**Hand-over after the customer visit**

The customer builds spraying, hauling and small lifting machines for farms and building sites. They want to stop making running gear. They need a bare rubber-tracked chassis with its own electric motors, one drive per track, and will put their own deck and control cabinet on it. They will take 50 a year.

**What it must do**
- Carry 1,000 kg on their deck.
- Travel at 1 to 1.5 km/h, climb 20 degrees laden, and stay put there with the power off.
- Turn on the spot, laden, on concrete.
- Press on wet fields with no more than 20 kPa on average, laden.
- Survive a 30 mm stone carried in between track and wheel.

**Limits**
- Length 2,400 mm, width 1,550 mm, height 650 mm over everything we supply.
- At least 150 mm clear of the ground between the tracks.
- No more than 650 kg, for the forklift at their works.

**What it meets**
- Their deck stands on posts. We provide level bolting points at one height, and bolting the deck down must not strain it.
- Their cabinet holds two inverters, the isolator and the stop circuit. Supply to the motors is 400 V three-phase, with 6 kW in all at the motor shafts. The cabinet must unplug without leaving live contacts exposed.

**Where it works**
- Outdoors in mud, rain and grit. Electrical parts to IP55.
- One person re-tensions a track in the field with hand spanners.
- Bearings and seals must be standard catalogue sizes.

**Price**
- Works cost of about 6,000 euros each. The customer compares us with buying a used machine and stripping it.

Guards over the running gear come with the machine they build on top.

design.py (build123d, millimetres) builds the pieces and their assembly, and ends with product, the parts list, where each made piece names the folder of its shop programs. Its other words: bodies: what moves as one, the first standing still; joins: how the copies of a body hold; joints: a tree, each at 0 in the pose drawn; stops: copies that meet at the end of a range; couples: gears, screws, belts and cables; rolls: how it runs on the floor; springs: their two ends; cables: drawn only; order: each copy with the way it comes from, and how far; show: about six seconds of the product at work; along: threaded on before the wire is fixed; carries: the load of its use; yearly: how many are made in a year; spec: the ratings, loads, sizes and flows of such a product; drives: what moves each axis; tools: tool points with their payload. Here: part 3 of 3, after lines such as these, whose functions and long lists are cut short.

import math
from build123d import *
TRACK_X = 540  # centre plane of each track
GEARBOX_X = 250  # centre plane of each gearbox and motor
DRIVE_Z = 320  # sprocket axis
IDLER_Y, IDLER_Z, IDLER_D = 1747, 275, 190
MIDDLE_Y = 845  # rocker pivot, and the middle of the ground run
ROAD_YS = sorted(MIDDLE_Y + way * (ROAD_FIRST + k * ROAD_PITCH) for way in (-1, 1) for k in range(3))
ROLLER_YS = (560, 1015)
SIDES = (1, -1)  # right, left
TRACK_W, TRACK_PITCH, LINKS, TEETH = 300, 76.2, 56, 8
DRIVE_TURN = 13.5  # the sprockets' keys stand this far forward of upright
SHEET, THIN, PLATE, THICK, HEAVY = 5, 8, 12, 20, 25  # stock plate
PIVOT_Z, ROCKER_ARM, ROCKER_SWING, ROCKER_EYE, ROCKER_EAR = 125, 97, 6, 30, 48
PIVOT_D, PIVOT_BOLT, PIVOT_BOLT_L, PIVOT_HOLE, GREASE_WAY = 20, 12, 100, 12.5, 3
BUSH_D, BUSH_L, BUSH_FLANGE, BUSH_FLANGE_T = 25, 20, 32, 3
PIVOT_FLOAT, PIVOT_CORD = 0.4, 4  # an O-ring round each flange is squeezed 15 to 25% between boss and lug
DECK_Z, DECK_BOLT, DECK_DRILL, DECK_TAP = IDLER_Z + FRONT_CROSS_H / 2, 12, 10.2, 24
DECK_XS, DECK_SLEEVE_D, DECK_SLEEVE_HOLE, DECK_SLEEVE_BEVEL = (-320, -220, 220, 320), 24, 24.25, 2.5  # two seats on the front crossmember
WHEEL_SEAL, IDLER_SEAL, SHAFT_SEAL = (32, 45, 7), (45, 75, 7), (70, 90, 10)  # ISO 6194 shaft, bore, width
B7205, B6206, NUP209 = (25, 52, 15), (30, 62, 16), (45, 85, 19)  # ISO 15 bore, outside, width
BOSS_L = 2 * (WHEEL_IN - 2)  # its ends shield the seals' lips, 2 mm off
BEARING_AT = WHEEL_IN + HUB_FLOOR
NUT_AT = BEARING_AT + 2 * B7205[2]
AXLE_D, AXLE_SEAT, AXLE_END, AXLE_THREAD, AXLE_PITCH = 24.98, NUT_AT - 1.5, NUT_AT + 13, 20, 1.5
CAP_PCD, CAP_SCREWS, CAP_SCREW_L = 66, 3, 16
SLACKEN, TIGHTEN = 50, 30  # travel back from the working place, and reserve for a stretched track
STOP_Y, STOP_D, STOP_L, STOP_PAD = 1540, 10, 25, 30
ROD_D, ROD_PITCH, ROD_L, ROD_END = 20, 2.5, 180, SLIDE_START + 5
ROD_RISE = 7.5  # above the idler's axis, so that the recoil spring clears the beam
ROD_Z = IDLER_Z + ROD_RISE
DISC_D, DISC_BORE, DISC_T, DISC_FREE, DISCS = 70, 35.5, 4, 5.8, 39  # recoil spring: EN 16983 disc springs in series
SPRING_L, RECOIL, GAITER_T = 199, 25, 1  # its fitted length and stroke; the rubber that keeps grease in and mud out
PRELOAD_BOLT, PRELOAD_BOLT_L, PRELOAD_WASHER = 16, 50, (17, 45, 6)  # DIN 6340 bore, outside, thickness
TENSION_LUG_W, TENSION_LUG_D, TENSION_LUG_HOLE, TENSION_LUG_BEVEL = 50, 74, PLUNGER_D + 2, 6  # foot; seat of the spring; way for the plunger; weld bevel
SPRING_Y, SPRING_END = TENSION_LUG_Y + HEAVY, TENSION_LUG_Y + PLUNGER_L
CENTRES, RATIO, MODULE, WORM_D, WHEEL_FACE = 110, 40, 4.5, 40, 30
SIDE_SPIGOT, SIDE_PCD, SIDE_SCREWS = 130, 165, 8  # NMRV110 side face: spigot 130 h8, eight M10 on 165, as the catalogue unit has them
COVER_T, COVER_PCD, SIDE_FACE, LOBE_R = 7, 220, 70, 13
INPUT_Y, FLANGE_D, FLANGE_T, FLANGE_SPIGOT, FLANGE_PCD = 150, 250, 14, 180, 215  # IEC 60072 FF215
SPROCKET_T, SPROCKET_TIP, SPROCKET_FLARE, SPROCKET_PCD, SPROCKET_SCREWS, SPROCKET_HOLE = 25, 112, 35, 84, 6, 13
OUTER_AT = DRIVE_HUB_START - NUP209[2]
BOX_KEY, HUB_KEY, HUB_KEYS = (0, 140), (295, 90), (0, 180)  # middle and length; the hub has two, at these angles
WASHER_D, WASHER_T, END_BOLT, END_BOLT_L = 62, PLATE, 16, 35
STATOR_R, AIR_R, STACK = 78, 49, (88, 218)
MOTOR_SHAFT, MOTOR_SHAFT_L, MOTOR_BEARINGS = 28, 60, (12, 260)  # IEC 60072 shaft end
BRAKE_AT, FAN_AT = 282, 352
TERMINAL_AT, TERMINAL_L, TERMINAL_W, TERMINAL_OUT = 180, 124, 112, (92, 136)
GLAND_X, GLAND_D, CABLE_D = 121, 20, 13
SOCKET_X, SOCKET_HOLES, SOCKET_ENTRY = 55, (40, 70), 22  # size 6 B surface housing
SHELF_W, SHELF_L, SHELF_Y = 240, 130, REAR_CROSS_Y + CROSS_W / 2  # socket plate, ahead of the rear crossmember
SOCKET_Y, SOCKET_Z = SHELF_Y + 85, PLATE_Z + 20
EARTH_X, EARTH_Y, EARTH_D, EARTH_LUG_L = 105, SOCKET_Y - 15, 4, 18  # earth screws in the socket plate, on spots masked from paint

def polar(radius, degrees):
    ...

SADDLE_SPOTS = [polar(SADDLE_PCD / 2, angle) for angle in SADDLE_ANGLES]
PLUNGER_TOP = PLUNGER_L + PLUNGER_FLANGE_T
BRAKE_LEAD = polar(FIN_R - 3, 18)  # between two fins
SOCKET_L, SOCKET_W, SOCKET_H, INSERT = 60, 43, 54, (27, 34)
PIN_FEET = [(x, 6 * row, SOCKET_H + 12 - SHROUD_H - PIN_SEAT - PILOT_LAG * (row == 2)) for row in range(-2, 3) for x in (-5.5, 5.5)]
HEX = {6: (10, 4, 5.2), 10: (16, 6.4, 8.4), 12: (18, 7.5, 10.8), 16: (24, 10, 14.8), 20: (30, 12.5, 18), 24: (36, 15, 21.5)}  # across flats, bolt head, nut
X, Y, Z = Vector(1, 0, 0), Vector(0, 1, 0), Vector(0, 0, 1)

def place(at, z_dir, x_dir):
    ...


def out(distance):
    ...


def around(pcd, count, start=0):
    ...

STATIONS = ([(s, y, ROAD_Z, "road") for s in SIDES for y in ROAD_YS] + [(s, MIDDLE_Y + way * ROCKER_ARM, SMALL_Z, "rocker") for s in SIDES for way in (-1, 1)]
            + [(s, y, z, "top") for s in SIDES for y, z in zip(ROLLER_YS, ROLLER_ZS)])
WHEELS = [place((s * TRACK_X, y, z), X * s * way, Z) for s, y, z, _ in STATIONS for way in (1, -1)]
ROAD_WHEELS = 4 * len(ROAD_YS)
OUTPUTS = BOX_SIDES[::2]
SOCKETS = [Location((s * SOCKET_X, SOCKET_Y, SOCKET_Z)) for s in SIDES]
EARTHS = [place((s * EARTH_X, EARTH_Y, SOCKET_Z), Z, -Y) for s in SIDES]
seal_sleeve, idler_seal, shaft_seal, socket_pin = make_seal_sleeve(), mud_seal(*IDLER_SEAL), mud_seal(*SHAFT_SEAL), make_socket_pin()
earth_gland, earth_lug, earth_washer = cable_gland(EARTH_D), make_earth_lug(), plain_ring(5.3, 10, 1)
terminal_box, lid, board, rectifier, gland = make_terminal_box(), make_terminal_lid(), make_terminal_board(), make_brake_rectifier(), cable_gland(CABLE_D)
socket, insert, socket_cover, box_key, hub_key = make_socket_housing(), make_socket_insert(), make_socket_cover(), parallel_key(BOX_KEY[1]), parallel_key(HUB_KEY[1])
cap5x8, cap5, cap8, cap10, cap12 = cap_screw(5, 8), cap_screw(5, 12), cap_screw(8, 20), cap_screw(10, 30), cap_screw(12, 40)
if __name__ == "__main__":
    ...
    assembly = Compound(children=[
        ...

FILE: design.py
        *[at * socket_cover for at in SOCKETS],  # Socket cover
        *[at * Location(foot) * socket_pin for at in SOCKETS for foot in PIN_FEET],  # Socket pin
        *[at * place((0, SOCKET_L / 2, SOCKET_ENTRY), Y, X) * gland for at in SOCKETS],  # Socket gland
        *[at * out(5) * hole * cap5 for at in SOCKETS for hole in GridLocations(*SOCKET_HOLES, 2, 2).local_locations],  # Socket screw
        *[at * place((0, -SOCKET_L / 2, SOCKET_ENTRY), -Y, X) * earth_gland for at in SOCKETS],  # Earth gland
        *[at * earth_washer for at in EARTHS],  # Earth washer
        *[at * out(1) * earth_lug for at in EARTHS],  # Earth lug
        *[at * out(2) * cap5x8 for at in EARTHS],  # Earth screw
    ])


# ---- The product
SIDE_NAMES = ("right", "left")
STEEL, IRON, BLACK, GREY, BLUE = "structural steel S355", "ductile iron", "black paint", "#4a4a4a paint", "#1c5aa6 paint"
# The gearbox's 720 N m is its continuous rating, set by wear and heat; the heaviest duty, a laden turn on concrete, takes 490
# A stall's 1200 N m lasts until the inverter trips, 3 s, and shears the roots of the wheel's teeth with some 60 of the 90 MPa that its bronze bears (DIN 3996)
GEARBOX = "worm gearbox NMRV110, 40:1, hollow output 42, input IEC 100 B5, 720 N m"
MOTOR = "three-phase brake motor IEC 100L B5, 400 V 3 kW 1420 rpm, spring brake 30 N m, PTC thermistor, IP55"
SPRING = f"disc spring stack EN 16983, {DISCS} discs {DISC_D} x {DISC_BORE} x {DISC_T} in series, free length {DISCS * DISC_FREE:.0f}, 24 kN, phosphated and greased, in a stretched rubber gaiter"
SOCKET = "keyed industrial inlet, heavy-duty connector: size 6 B surface housing with two M20 entries, male insert with 10 pins and earth, sealed latching cover, 500 V 16 A, IP65 under plug or cover"


def copies(name, *numbers):
    return [f"{name}-{k}" for k in numbers]


def share(name, side, each=1):
    """The copies on one side (0 right, 1 left), of a piece with so many on each."""
    return copies(name, *range(side * each + 1, (side + 1) * each + 1))


def shares(side, pieces):
    return [copy for name, each in pieces.items() for copy in share(name, side, each)]


def made(name, material, finish):
    return {name: {"folder": name.lower().replace(" ", "_"), "material": material, "finish": finish}}


def part_of(unit, parts):
    return {name: {"bought": unit, "material": material, "finish": finish, "grams": grams} for name, (material, finish, grams) in parts.items()}


def bearing(name, unit, inner, outer):
    return part_of(unit, {f"{name} inner": ("bearing steel 100Cr6", "steel", inner), f"{name} outer": ("bearing steel 100Cr6", "steel", outer)})


def thread(male, d, pitch, start, end):
    return {"male": male, "d": d, "pitch": pitch, "from": list(start), "to": list(end)}


def put(what, way=None, travel=None):
    return {"put": what, "from": list(way), "travel": travel} if way else {"put": what}


# Bolts and rod are of class 8.8, socket screws 12.9. Screws in tapped holes go in with medium threadlocker, and hub caps on flange sealant
RING = "bearing steel 100Cr6"
pieces = {
    **{k: v for name in ("Side beam", "Wheel hanger", "Rear roller post", "Front roller post", "Axle boss", "Pivot lug", "Slide guide", "Beam end plate", "Tension lug", "Rocker", "Pivot boss",
                         "Beam cap", "Axle saddle", "Axle ring", "Stop pad", "Slide tube", "Slide plug", "Fork yoke", "Fork arm", "End washer") for k, v in made(name, STEEL, BLACK).items()},
    **{k: v for name in ("Rear crossmember", "Front crossmember", "Frame knee", "Drive plate", "Drive rib", "Deck sleeve", "Deck web", "Deck pad", "Socket plate") for k, v in made(name, STEEL, GREY).items()},
    **{k: v for name in ("Road wheel", "Small wheel", "Idler", "Axle housing") for k, v in made(name, IRON, BLACK).items()},
    **{k: v for name in ("Wheel axle", "Idler axle", "Pivot sleeve", "Seal sleeve", "Idler spacer", "Spring plunger") for k, v in made(name, "steel C45", "blackened steel").items()},
    **made("Idler sleeve", STEEL, "zinc steel"), **made("Hub cap", "aluminium A380", BLACK), **made("Pivot bush", "phosphor bronze", "bronze"),
    **made("Drive shaft", "alloy steel 42CrMo4", "blackened steel"), **made("Sprocket hub", "alloy steel 42CrMo4", BLACK), **made("Sprocket", "alloy steel 42CrMo4", BLACK),
    **{name: {"bought": size} for name, size in {
        "Pivot washer": "ISO7089 M12", "Pivot nut": "ISO7040 M12", "Pivot seal": f"ORING {BUSH_FLANGE}x{PIVOT_CORD}", "Saddle bolt": "ISO4017 M16x35", "Saddle washer": "ISO7089 M16", "Motor washer": "ISO7089 M12",
        "Cap screw": f"ISO4017 M6x{CAP_SCREW_L}", "Tension rod": f"ROD M20x{ROD_L}", "Jam nut": "ISO4035 M20", "Tension nut": "ISO4032 M20", "Lock nut": "ISO4035 M20", "Stop screw": f"ISO4017 M10x{STOP_L}",
        "Idler washer": "ISO7089 M24", "Idler nut": "ISO10511 M24x2", "Housing screw": "ISO4762 M10x30", "Sprocket screw": "ISO4762 M12x40", "End bolt": f"ISO4017 M16x{END_BOLT_L}",
        "Foot bolt": "ISO4017 M12x45", "Foot washer": "ISO7089 M12", "Foot nut": "ISO7040 M12", "Motor bolt": "ISO4017 M12x45", "Socket screw": "ISO4762 M5x12", "Earth screw": "ISO4762 M5x8"}.items()},
    "Motor nut": {"bought": "serrated flange nut DIN 6923 M12", "material": "steel C45", "finish": "zinc steel", "grams": 20, "threads": [thread(False, 12, 1.75, (0, 0, 0), (0, 0, 12))]},
    "Pivot bolt": {"bought": f"greaseable shackle bolt M12 x {PIVOT_BOLT_L}, class 8.8, head tapped M6", "material": "bolt steel 23MnB4", "finish": "blackened steel", "grams": 100,
                   "threads": [thread(True, PIVOT_BOLT, 1.75, (0, 0, 30 - PIVOT_BOLT_L), (0, 0, -PIVOT_BOLT_L)), thread(False, 6, 1, (0, 0, HEX[PIVOT_BOLT][1]), (0, 0, 1))]},
    **{name: {"bought": "double-lip radial shaft seal {} x {} x {}".format(*size), "material": "rubber NBR", "finish": "black rubber", "grams": grams}
       for name, size, grams in (("Wheel seal", WHEEL_SEAL, 9), ("Idler seal", IDLER_SEAL, 30), ("Shaft seal", SHAFT_SEAL, 40))},
    **bearing("Wheel bearing", "angular contact ball bearing 7205 B, 25 x 52 x 15, matched for back-to-back pairs", 45, 85),
    **part_of(SPRING, {"Recoil spring": ("spring steel", "blackened steel", 3500), "Spring gaiter": ("rubber CR", "black rubber", 55)}),
    "Preload washer": {"bought": "heavy hardened washer DIN 6340, M16", "material": "steel C45", "finish": "blackened steel", "grams": 64},
    "Preload bolt": {"bought": f"ISO4762 M{PRELOAD_BOLT}x{PRELOAD_BOLT_L}"},
    "Earth lug": {"bought": "ring terminal DIN 46234, 5-2.5", "material": "copper", "finish": "copper", "grams": 1},
    "Earth washer": {"bought": "serrated lock washer DIN 6798 A 5.3", "material": "spring steel", "finish": "zinc steel", "grams": 0.3},
    "Axle nut": {"bought": "self-locking slotted bearing nut M20x1.5", "material": "steel C45", "finish": "zinc steel", "grams": 35, "threads": [thread(False, AXLE_THREAD, AXLE_PITCH, (0, 0, 0), (0, 0, 10))]},
    "Grease nipple": {"bought": "grease nipple DIN 71412 A, M6", "material": "mild steel S235", "finish": "zinc steel", "grams": 3, "threads": [thread(True, 6, 1, (0, 0, 0), (0, 0, -5))]},
    **bearing("Idler bearing", "sealed ball bearing 6306-2RS, 30 x 72 x 19", 100, 250), **bearing("Shaft bearing", "cylindrical roller bearing NUP 209 E, 45 x 85 x 19", 140, 310),
    "Gearbox key": {"bought": "parallel key DIN 6885 A, 12 x 8 x 140", "material": "steel C45", "finish": "steel", "grams": 103},
    "Hub key": {"bought": "parallel key DIN 6885 A, 12 x 8 x 90", "material": "steel C45", "finish": "steel", "grams": 66},
    "Track": {"bought": "endless rubber track 300 x 76.2 x 56, forged cores and steel cords", "material": "rubber NR", "finish": "black rubber", "grams": 65000},
    **part_of(GEARBOX, {
        "Gearbox housing": ("cast iron", BLUE, 14000), "Gearbox cover": ("cast iron", BLUE, 3000), "Cover screw": ("bolt steel 23MnB4", "zinc steel", 15), "Input flange": ("cast iron", BLUE, 3500),
        "Input screw": ("bolt steel 23MnB4", "blackened steel", 15), "Worm": ("case-hardening steel 16MnCr5", "steel", 2200), "Worm wheel": ("phosphor bronze", "bronze", 2500),
        "Output sleeve": ("ductile iron", "blackened steel", 3700), "Output bearing inner": (RING, "steel", 130), "Output bearing outer": (RING, "steel", 290),
        "Output seal": ("rubber NBR", "black rubber", 30), "Worm end bearing cone": (RING, "steel", 140), "Worm end bearing cup": (RING, "steel", 90), "Worm input bearing cone": (RING, "steel", 220),
        "Worm input bearing cup": (RING, "steel", 130), "Worm circlip": ("spring steel", "blackened steel", 15), "Worm end cap": ("rubber NBR", "black rubber", 30),
        "Input seal": ("rubber NBR", "black rubber", 20), "Oil plug": ("mild steel S235", "zinc steel", 13), "Breather": ("aluminium 6061-T6", "aluminium", 12)}),
    **part_of(MOTOR, {
        "Motor flange": ("aluminium A380", BLACK, 2200), "Motor frame": ("aluminium A380", BLACK, 4900), "Motor stator": ("electrical steel M400-50A", "steel", 8800),
        "Motor winding": ("copper", "copper", 3000), "Motor rotor": ("steel C45", "steel", 8500), "Motor bearing inner": (RING, "steel", 60), "Motor bearing outer": (RING, "steel", 140),
        "Motor end shield": ("cast iron", BLACK, 2100), "Brake disc": ("aluminium 6061-T6", "aluminium", 300), "Motor brake": ("mild steel S235", "zinc steel", 4000), "Motor fan": ("PP", "black plastic", 120),
        "Motor cowl": ("galvanised steel DX51D", "zinc steel", 1100), "Terminal box": ("aluminium A380", BLACK, 360), "Terminal lid": ("aluminium A380", BLACK, 220),
        "Terminal board": ("bakelite", "brown plastic", 80), "Brake rectifier": ("PBT-GF30", "black plastic", 45), "Lifting eye": ("mild steel S235", "zinc steel", 40),
        "Rating plate": ("aluminium 1050-H14", "aluminium", 7), "Motor gland": ("PA6", "black plastic", 12)}),

    **part_of(SOCKET, {"Socket housing": ("aluminium A380", "grey paint", 150), "Socket insert": ("PC", "grey plastic", 55), "Socket cover": ("aluminium A380", "grey paint", 80), "Socket gland": ("PA6", "black plastic", 12),
                       "Earth gland": ("PA6", "black plastic", 12), "Socket pin": ("brass C360", "brass", 1)}),
}
for name in ("End bolt", "Idler nut", "Idler washer"):
    pieces[name]["finish"] = "blackened steel"
pieces["Slide plug"]["threads"] = [thread(False, ROD_D, ROD_PITCH, (0, ROD_RISE, 0), (0, ROD_RISE, THICK))]
pieces["Gearbox cover"]["threads"] = [thread(False, 10, 1.5, (*xy, SIDE_FACE), (*xy, SIDE_FACE - 18)) for xy in (polar(SIDE_PCD / 2, k * 360 / SIDE_SCREWS) for k in range(SIDE_SCREWS))]

GEARBOX_FIXED = {"Gearbox housing": 1, "Gearbox cover": 2, "Cover screw": 16, "Input flange": 1, "Input screw": 4, "Output bearing outer": 2, "Output seal": 2, "Worm end bearing cup": 1,
                 "Worm input bearing cup": 1, "Worm circlip": 1, "Worm end cap": 1, "Input seal": 1, "Oil plug": 2, "Breather": 1}
GEARBOX_IN = {"Worm": 1, "Worm end bearing cone": 1, "Worm input bearing cone": 1}
GEARBOX_OUT = {"Worm wheel": 1, "Output sleeve": 1, "Output bearing inner": 2}
MOTOR_FIXED = {"Motor flange": 1, "Motor frame": 1, "Motor stator": 1, "Motor winding": 1, "Motor bearing outer": 2, "Motor end shield": 1, "Motor brake": 1, "Motor cowl": 1, "Terminal box": 1,
               "Terminal lid": 1, "Terminal board": 1, "Brake rectifier": 1, "Lifting eye": 1, "Rating plate": 1, "Motor gland": 1}
MOTOR_TURNING = {"Motor rotor": 1, "Motor bearing inner": 2, "Brake disc": 1, "Motor fan": 1}
SHAFT_TURNING = {"Drive shaft": 1, "Shaft bearing inner": 1, "Gearbox key": 1, "Hub key": len(HUB_KEYS), "Sprocket hub": 1, "Sprocket": 1, "Sprocket screw": SPROCKET_SCREWS, "End washer": 2, "End bolt": 2}
SLIDING = {"Slide tube": 1, "Slide plug": 1, "Fork yoke": 1, "Fork arm": 2, "Tension rod": 1, "Jam nut": 1, "Idler axle": 1, "Idler sleeve": 1, "Idler bearing inner": 2, "Idler spacer": 2,
           "Idler washer": 2, "Idler nut": 2}

bodies, joins, joints, stops, couples, springs, drives = {"frame": ["Side beam-1"]}, [], [], [], [], [], []
wheel_groups, wheel_sets = [], {(where, way): [] for where in ("outer", "inner") for way in SIDES}

# Frame: all seams are MIG welds
for k, s in enumerate(SIDES):
    beam, (plate,), (guide_copy,) = f"Side beam-{k + 1}", share("Drive plate", k), share("Slide guide", k)
    on_beam = shares(k, {"Beam cap": 1, "Wheel hanger": 6, "Rear roller post": 1, "Front roller post": 1, "Pivot lug": 2, "Slide guide": 1, "Beam end plate": 1, "Tension lug": 1})
    joins += [[copy, beam, "weld"] for copy in ["Rear crossmember-1", *on_beam]]
    joins += [["Front crossmember-1", guide_copy, "weld"], [f"Beam end plate-{k + 1}", guide_copy, "weld"], [plate, "Rear crossmember-1", "weld"]]
    joins += [[f"Frame knee-{k + 1}", other, "weld"] for other in ("Front crossmember-1", beam)]
    joins += [[f"Axle saddle-{k + 1}", "Rear crossmember-1", "weld"], [f"Stop pad-{k + 1}", guide_copy, "weld"]]
    joins += [[rib, other, "weld"] for rib in share("Drive rib", k, 2) for other in (plate, "Rear crossmember-1")]
    joins += [[f"Deck web-{k + 1}", other, "weld"] for other in ("Deck pad-1", "Rear crossmember-1")]
joins += [["Socket plate-1", "Rear crossmember-1", "weld"], *[[copy, "Front crossmember-1", "weld"] for copy in share("Deck sleeve", 0, len(DECK_XS))]]

# Wheels, each on its own two bearings
for n, (s, y, z, kind) in enumerate(STATIONS):
    k = SIDES.index(s)
    side = SIDE_NAMES[k]
    carrier = {"road": f"Wheel hanger-{n + 1}", "rocker": f"Rocker-{k + 1}", "top": f"{'Rear' if y == ROLLER_YS[0] else 'Front'} roller post-{k + 1}"}[kind]
    joins.append([f"Axle boss-{n + 1}", carrier, "weld"])
    parent = f"{side} rocker" if kind == "rocker" else "frame"
    if kind == "rocker":
        bodies.setdefault(parent, shares(k, {"Rocker": 1, "Pivot boss": 1, "Pivot bush": 2, "Pivot seal": 2})).extend(
            shares(n, {"Axle boss": 1, "Wheel axle": 1, "Axle nut": 1, "Seal sleeve": 2, "Wheel bearing inner": 4}))
    for w, way, where in ((2 * n, s, "outer"), (2 * n + 1, -s, "inner")):
        wheel = f"Road wheel-{w + 1}" if kind == "road" else f"Small wheel-{w + 1 - ROAD_WHEELS}"
        name = f"{side} {where} {'top roller' if kind == 'top' else 'wheel'} at {y}"
        rings = list(zip(share("Wheel bearing inner", w, 2), share("Wheel bearing outer", w, 2)))
        bodies[name] = [wheel, *shares(w, {"Wheel bearing outer": 2, "Wheel seal": 1, "Hub cap": 1, "Cap screw": CAP_SCREWS, "Grease nipple": 1})]
        joints.append({"name": name, "type": "hinge", "on": parent, "moves": name, "at": [s * TRACK_X + way * (BEARING_AT + B7205[2]), y, z], "axis": [-1, 0, 0]})
        joins += [[copy, wheel, "press"] for copy in shares(w, {"Wheel bearing outer": 2, "Wheel seal": 1})]
        couples.append({"follows": name, "drive": f"{side} drive", "between": [wheel, f"Sprocket-{k + 1}"], "belt": f"Track-{k + 1}"})
        steps = [put([wheel]), put(share("Wheel seal", w), X * -way, 10), put(share("Seal sleeve", w), X * way, 45), *[put(list(pair), X * way, 35) for pair in rings]]
        wheel_groups.append({"group": name, "steps": steps + [put(share("Wheel axle", n), X * way, NUT_AT + AXLE_END + 5)] * (where == "outer")})
        wheel_sets[where, way].append((w, name))

# Frame, rockers and forks are each welded, reamed and painted before anything is fitted to them
order = [
    put(copies("Side beam", 1, 2)), put(copies("Beam cap", 1, 2), -Y, 20), put(["Rear crossmember-1"], Z, 60), put(copies("Drive plate", 1, 2), -Z, 20), put(copies("Drive rib", 1, 2, 3, 4), Z, 60),
    put(share("Wheel hanger", 0, 12), -Z, 20), put(copies("Rear roller post", 1, 2) + copies("Front roller post", 1, 2) + copies("Tension lug", 1, 2) + copies("Slide guide", 1, 2), Z, 20),
    put([f"Axle boss-{n + 1}" for n, station in enumerate(STATIONS) if station[3] != "rocker"], X, 80), put(copies("Pivot lug", 1, 2, 3, 4), -Z, 40),
    put(copies("Beam end plate", 1, 2), Y, 20), put(["Front crossmember-1"], Z, 70), put(copies("Axle saddle", 1, 2) + copies("Stop pad", 1, 2), Z, 60),
    put(share("Deck sleeve", 0, len(DECK_XS)) + copies("Deck web", 1, 2), Z, 65), put(["Deck pad-1"], Z, 20), put(["Socket plate-1"], Y, 20), put(copies("Frame knee", 1, 2), -Z, 80)]
order += [put(shares(k, {"Socket housing": 1, "Socket insert": 1, "Socket cover": 1, "Socket pin": len(PIN_FEET), "Socket gland": 1, "Earth gland": 1}), Z, 20) for k in (0, 1)]
order += [put(share("Socket screw", 0, 8), Z, 15), *[put(copies(name, 1, 2), Z, 12) for name in ("Earth washer", "Earth lug", "Earth screw")]]

for k, (s, side) in enumerate(zip(SIDES, SIDE_NAMES)):
    one, outward = lambda name: f"{name}-{k + 1}", X * s
    two = lambda name: share(name, k, 2)

    joints.insert(0, {"name": f"{side} rocker", "type": "hinge", "on": "frame", "moves": f"{side} rocker", "at": [s * TRACK_X, MIDDLE_Y, PIVOT_Z], "axis": [1, 0, 0],
                      "range": [-ROCKER_SWING, ROCKER_SWING], "holds_by": "load"})
    stops += [{"joint": f"{side} rocker", "at": way * ROCKER_SWING, "between": [one("Rocker"), one("Side beam")]} for way in SIDES]
    joins += [[one("Pivot boss"), one("Rocker"), "weld"], *[[copy, one("Pivot boss"), "press"] for copy in two("Pivot bush")]]
    rocker_bosses = [f"Axle boss-{n + 1}" for n, station in enumerate(STATIONS) if station[3] == "rocker" and station[0] == s]
    order += [{"group": f"{side} rocker", "steps": [put([one("Rocker")]), put([*rocker_bosses, one("Pivot boss")], X, 60), put(two("Pivot bush")[:1], outward, 25), put(two("Pivot bush")[1:], -outward, 25),
                                                    put([one("Pivot sleeve")], outward, 65), put(two("Pivot seal")[:1], outward, 10), put(two("Pivot seal")[1:], -outward, 10)]},
              put([f"@{side} rocker"], -Z, 65), put(two("Pivot washer")[:1], outward, 10), put([one("Pivot bolt")], outward, 105), put(two("Pivot washer")[1:], -outward, 25), put([one("Pivot nut")], -outward, 25),
              put(copies("Grease nipple", len(WHEELS) + k + 1), outward, 10)]

    # A stone in the track drives idler, rod and plunger back against the preloaded spring, which returns them until the preload washer meets the lug
    slide_name, recoil, rod_at = f"{side} tension", f"{side} recoil", [s * TRACK_X, SPRING_END, ROD_Z]
    stack, seat_at = [one("Recoil spring"), one("Spring gaiter")], [s * TRACK_X, SPRING_Y, ROD_Z]
    bodies[f"{side} plunger"] = [one("Spring plunger"), one("Preload washer"), one("Preload bolt")]
    bodies[f"{side} slide"] = shares(k, SLIDING)
    bodies[f"{side} idler"] = [one("Idler"), *two("Idler bearing outer"), *two("Idler seal")]
    bodies[f"{side} tension nut"], bodies[f"{side} lock nut"] = [one("Tension nut")], [one("Lock nut")]
    turn = 360 * SLACKEN / ROD_PITCH
    unlocked = {f"{side} lock nut": turn}
    joints += [{"name": recoil, "type": "slide", "on": "frame", "moves": f"{side} plunger", "at": seat_at, "axis": [0, 1, 0], "range": [-RECOIL, 0]},
               {"name": slide_name, "type": "slide", "on": f"{side} plunger", "moves": f"{side} slide", "at": [s * TRACK_X, STOP_Y, IDLER_Z], "axis": [0, 1, 0], "range": [-SLACKEN, TIGHTEN],
                "after": {**unlocked, f"{side} tension nut": turn}, "holds_by": [one("Tension nut"), one("Spring plunger")]},
               *[{"name": nut, "type": "screw", "on": f"{side} slide", "moves": nut, "at": rod_at, "axis": [0, 1, 0], "pitch": ROD_PITCH, "range": [0, turn], **first}
                 for nut, first in ((f"{side} tension nut", {"after": unlocked}), (f"{side} lock nut", {}))],
               {"name": f"{side} idler", "type": "hinge", "on": f"{side} slide", "moves": f"{side} idler", "at": [s * TRACK_X, IDLER_Y, IDLER_Z], "axis": [-1, 0, 0]}]
    stops += [{"joint": slide_name, "at": -SLACKEN, "between": [one("Fork yoke"), one("Beam end plate")]}, {"joint": slide_name, "at": TIGHTEN, "between": [one("Slide tube"), one("Stop screw")]},
              {"joint": recoil, "at": 0, "between": [one("Preload washer"), one("Tension lug")]}, {"joint": recoil, "at": -RECOIL, "between": [one("Preload washer"), one("Front roller post")]}]
    springs += [{"copy": copy, "from": ["frame", seat_at], "to": [f"{side} plunger", rod_at]} for copy in stack]
    couples.append({"follows": f"{side} idler", "drive": f"{side} drive", "between": [one("Idler"), one("Sprocket")], "belt": one("Track")})
    joins += [[one("Slide plug"), one("Slide tube"), "weld"], [one("Slide tube"), one("Fork yoke"), "weld"], *[[copy, one("Fork yoke"), "weld"] for copy in two("Fork arm")],
              *[[copy, one("Idler"), "press"] for copy in two("Idler bearing outer") + two("Idler seal")]]
    ends = list(zip((outward, -outward), two("Idler bearing inner"), two("Idler bearing outer"), two("Idler washer"), two("Idler nut")))
    order += [{"group": f"{side} idler", "steps": [put([one("Idler")]), put(list(ends[0][1:3]), outward, 30), put([one("Idler sleeve")], -outward, 60), put(list(ends[1][1:3]), -outward, 30),
                                                   *[put([copy], way, 12) for name in ("Idler seal", "Idler spacer") for copy, way in zip(two(name), (outward, -outward))]]},
              {"group": f"{side} fork", "steps": [
                  put([one("Fork yoke")]), put(two("Fork arm"), Y, 20), put([one("Slide tube")], -Y, 20), put([one("Slide plug")], -Y, 20), put([f"@{side} idler"], Y, 130),
                  put([one("Idler axle")], outward, 150), *[put([copy], way, 40) for way, _, _, *fixings in ends for copy in fixings],
                  put([one("Tension rod")], -Y, 30), put([one("Jam nut")], -Y, ROD_L), put([one("Lock nut")], -Y, 110), put([one("Tension nut")], -Y, 100)]},
              {"group": f"{side} spring", "steps": [put([one("Spring plunger")]), put(stack, -Y, PLUNGER_TOP)]},
              {"put": [f"@{side} spring"], "path": [[0, HEAVY + 1, 0], [0, HEAVY + 1, TENSION_LUG_D]]},
              put([one("Preload washer")], Z, TENSION_LUG_D), put([one("Preload bolt")], -Y, 145),
              put([f"@{side} fork"], Y, 460), put([one("Stop screw")], Z, 28)]

    # Drive
    bodies[f"{side} sprocket"] = shares(k, SHAFT_TURNING) + shares(k, GEARBOX_OUT)
    bodies[f"{side} rotor"] = shares(k, MOTOR_TURNING) + shares(k, GEARBOX_IN)
    joints += [{"name": f"{side} drive", "type": "hinge", "on": "frame", "moves": f"{side} sprocket", "at": [s * (GEARBOX_X + OUTER_AT + NUP209[2] / 2), 0, DRIVE_Z], "axis": [-1, 0, 0]},
               {"name": f"{side} rotor", "type": "hinge", "on": "frame", "moves": f"{side} rotor", "at": [s * GEARBOX_X, INPUT_Y + MOTOR_BEARINGS[0] + B6206[2] / 2, DRIVE_Z + CENTRES], "axis": [0, 1, 0]}]
    couples.append({"follows": f"{side} rotor", "drive": f"{side} drive", "ratio": -RATIO, "between": [one("Worm"), one("Worm wheel")], "unit": True})
    drives.append({"joint": f"{side} drive", "by": [one("Motor stator"), one("Motor rotor")], "rated": 600, "peak": 1200, "speed": 213, "brake": True})  # 20 N m x 40 x 0.75; twice that at the inverter's current limit
    joins += [[one("Shaft bearing inner"), one("Drive shaft"), "press"], [one("Sprocket hub"), one("Drive shaft"), "press"], [one("Shaft seal"), one("Axle housing"), "press"]]
    key_way = Vector(0, *polar(1, 90 - DRIVE_TURN))
    foot_nuts = share("Foot nut", k, 4)
    order += [{"group": f"{side} axle", "steps": [
                  put([one("Drive shaft")]), put([one("Shaft bearing inner"), one("Shaft bearing outer")], outward, 120),
                  put([one("Gearbox key"), two("Hub key")[0]], key_way, 30), put(two("Hub key")[1:], -key_way, 30), put([one("Axle housing")], -outward, 340),
                  put([one("Shaft seal")], outward, 100), put([one("Axle ring")], outward, 155), put([one("Sprocket hub")], outward, 105)]},
              {"group": f"{side} drive", "steps": [
                  put(shares(k, {**GEARBOX_FIXED, **GEARBOX_IN, **GEARBOX_OUT})), put(shares(k, {**MOTOR_FIXED, **MOTOR_TURNING}), Y, 65),
                  *[put([copy], way, travel) for name, way, travel in (("Motor washer", -Y, 10), ("Motor bolt", -Y, 46), ("Motor nut", Y, 18)) for copy in share(name, k, 4)],
                  put([f"@{side} axle"], outward, 160),
                  *[{"put": [copy], "path": [list(outward * 32), list(outward * 32 + (OUTPUTS[k] * hole).position - OUTPUTS[k].position)]}
                    for copy, hole in zip(share("Housing screw", k, SIDE_SCREWS), around(SIDE_PCD, SIDE_SCREWS))],
                  put(foot_nuts[:2], -X, 30), put(foot_nuts[2:], X, 30)]},
              put([f"@{side} drive"], Z, 100), put(share("Foot washer", k, 4), -Z, 10), put(share("Foot bolt", k, 4), -Z, 48),
              put(share("Saddle washer", k, len(SADDLE_SPOTS)), outward, 10), put(share("Saddle bolt", k, len(SADDLE_SPOTS)), outward, 38),
              put([one("Sprocket")], outward, 70), put(share("Sprocket screw", k, SPROCKET_SCREWS), outward, 42),
              *[put([copy], way, 40) for way, washer, bolt in zip((outward, -outward), two("End washer"), two("End bolt")) for copy in (washer, bolt)]]

# Each outer wheel goes on with the axle through it; the caps follow once the nuts are tight
order += wheel_groups
for (where, way), wheels in wheel_sets.items():
    order.append(put([f"@{name}" for _, name in wheels], X * way, AXLE_END + BOSS_L / 2 + 5 if where == "outer" else 60))
    if where == "inner":
        order.append(put([f"Axle nut-{w // 2 + 1}" for w, _ in wheels], X * way, 20))
for way in SIDES:
    wheels = wheel_sets["outer", way] + wheel_sets["inner", way]
    order += [put([copy for w, _ in wheels for copy in share(name, w, each)], X * way, 45) for name, each in (("Hub cap", 1), ("Cap screw", CAP_SCREWS), ("Grease nipple", 1))]
order.append({"put": copies("Track", 1, 2), "in_place": "wound"})  # it is endless: hooked over the sprocket and levered over the slackened idler


def in_motor(s, x, y, z):
    return [s * (GEARBOX_X - x), INPUT_Y + z, DRIVE_Z + CENTRES + s * y]


def wire(d, finish, *points):
    return {"d": d, "finish": finish, "through": [["frame", list(point), list(way)] for point, way in points]}


# Supply: two 400 V three-phase inverters of 3 kW (6.5 A rated, 13 A peak), in the buyer's cabinet with isolator, breakers, contactor and latching stop button
# Each inlet's two pilot pins are bridged, in the contactor's coil circuit (24 V): a plug that is drawn drops the contactor before its power pins part
# Each motor: its inverter, through its inlet (16 A a pin) and a hybrid cable with 4 x 2.5 mm2 for U, V, W and earth, to the terminal board
# Each brake: 230 V 0.2 A from its inverter's brake relay, on a 0.75 mm2 pair of that cable, through the rectifier; the stop button drops the contactor, and the springs close both brakes
# Earth: from each socket's earth contact to its motor in that cable, and by a 2.5 mm2 green-yellow lead to a screw of its own in the frame
# Each thermistor: its inverter's PTC input, on a second pair of that cable; the fans sit on the motor shafts
cables = []
for s in SIDES:
    box_end, socket_x, socket_z = TERMINAL_AT + TERMINAL_L / 2, s * SOCKET_X, SOCKET_Z + SOCKET_ENTRY
    cables.append(wire(CABLE_D, "black rubber", (in_motor(s, GLAND_X, 0, TERMINAL_AT + 13), Y), (in_motor(s, GLAND_X, 0, box_end + 30), Y),
                       ((s * (GEARBOX_X - GLAND_X + SOCKET_X) / 2, 545, 335), (-0.4 * s, 0, -0.9)), ((socket_x, SOCKET_Y + SOCKET_L / 2 + 30, socket_z), -Y), ((socket_x, SOCKET_Y + INSERT[1] / 2, socket_z), -Y)))
    cables.append(wire(4, "black rubber", (in_motor(s, TERMINAL_OUT[0] + 22, 22, TERMINAL_AT - 41), (0, 0.5, s)), (in_motor(s, BRAKE_LEAD[0] + 6, 40, TERMINAL_AT), Y), (in_motor(s, *BRAKE_LEAD, box_end - 12), Y),
                       (in_motor(s, *BRAKE_LEAD, BRAKE_AT + 4), Y), (in_motor(s, *polar(75, 18), BRAKE_AT + 40), (s, 0.3, -0.3 * s))))
    cables.append(wire(6, "orange rubber", (in_motor(s, TERMINAL_OUT[0] + 14, 0, TERMINAL_AT + 20), Y), (in_motor(s, TERMINAL_OUT[0] - 2, 0, STACK[1] + 12), X * s),
                       (in_motor(s, AIR_R + 22, 0, STACK[1] + 12), X * s)))
    cables.append(wire(EARTH_D, "green rubber", ((socket_x, SOCKET_Y - INSERT[1] / 2, socket_z), -Y), ((socket_x, SOCKET_Y - SOCKET_L / 2 - 28, socket_z), -Y),
                       ((s * (SOCKET_X + EARTH_X) / 2, SHELF_Y + 7, socket_z - 8), (s, 0, -0.4)), ((s * EARTH_X, EARTH_Y - EARTH_LUG_L, SOCKET_Z + 3.8), Y)))

LINKS_A_RUN = 11


def driving(right, left, seconds):
    return {"move": {"right drive": right * 360 / TEETH, "left drive": left * 360 / TEETH, "roll": (right + left) / 2 * TRACK_PITCH}, "seconds": seconds, "steady": True}


# Sprockets, wheels and tracks run unguarded, as the chassis is sold: the machine built on it brings the guards
product = {
    "name": "Rubber-tracked electric undercarriage",
    "yearly": 50,
    "pieces": pieces, "bodies": bodies, "joins": joins, "joints": joints, "stops": stops, "couples": couples, "springs": springs, "drives": drives, "cables": cables, "order": order,
    "rolls": {"along": [0, 1, 0], "wheels": [[f"right outer wheel at {ROAD_YS[0]}", "Road wheel-1"]]},  # the wheels roll on their tracks, and these on the floor
    "tools": [{"on": "Deck pad-1", "at": [0, MIDDLE_Y, DECK_Z], "payload_kg": 1000}],  # the middle of the buyer's deck, in the plane of the three seats that it is bolted to
    "carries": [{"on": ["Deck pad-1", "Front crossmember-1"], "newtons": 9810}],
    "show": [driving(LINKS_A_RUN, LINKS_A_RUN, 2.5), driving(LINKS_A_RUN + 4, LINKS_A_RUN - 4, 1), driving(4, -4, 2.5)],
    "spec": {"size": [2075, 1380, 570], "grams": 530000, "volts": 400, "watts": 6000, "ip": 55,
             "loads": [{"joint": "right drive", "newton_metres": 1200}, {"on": "Idler-1", "newtons": 29000, "way": [0, -1, -0.3]}]},  # a stalled drive's torque, and both runs of the track on the idler at full recoil
}
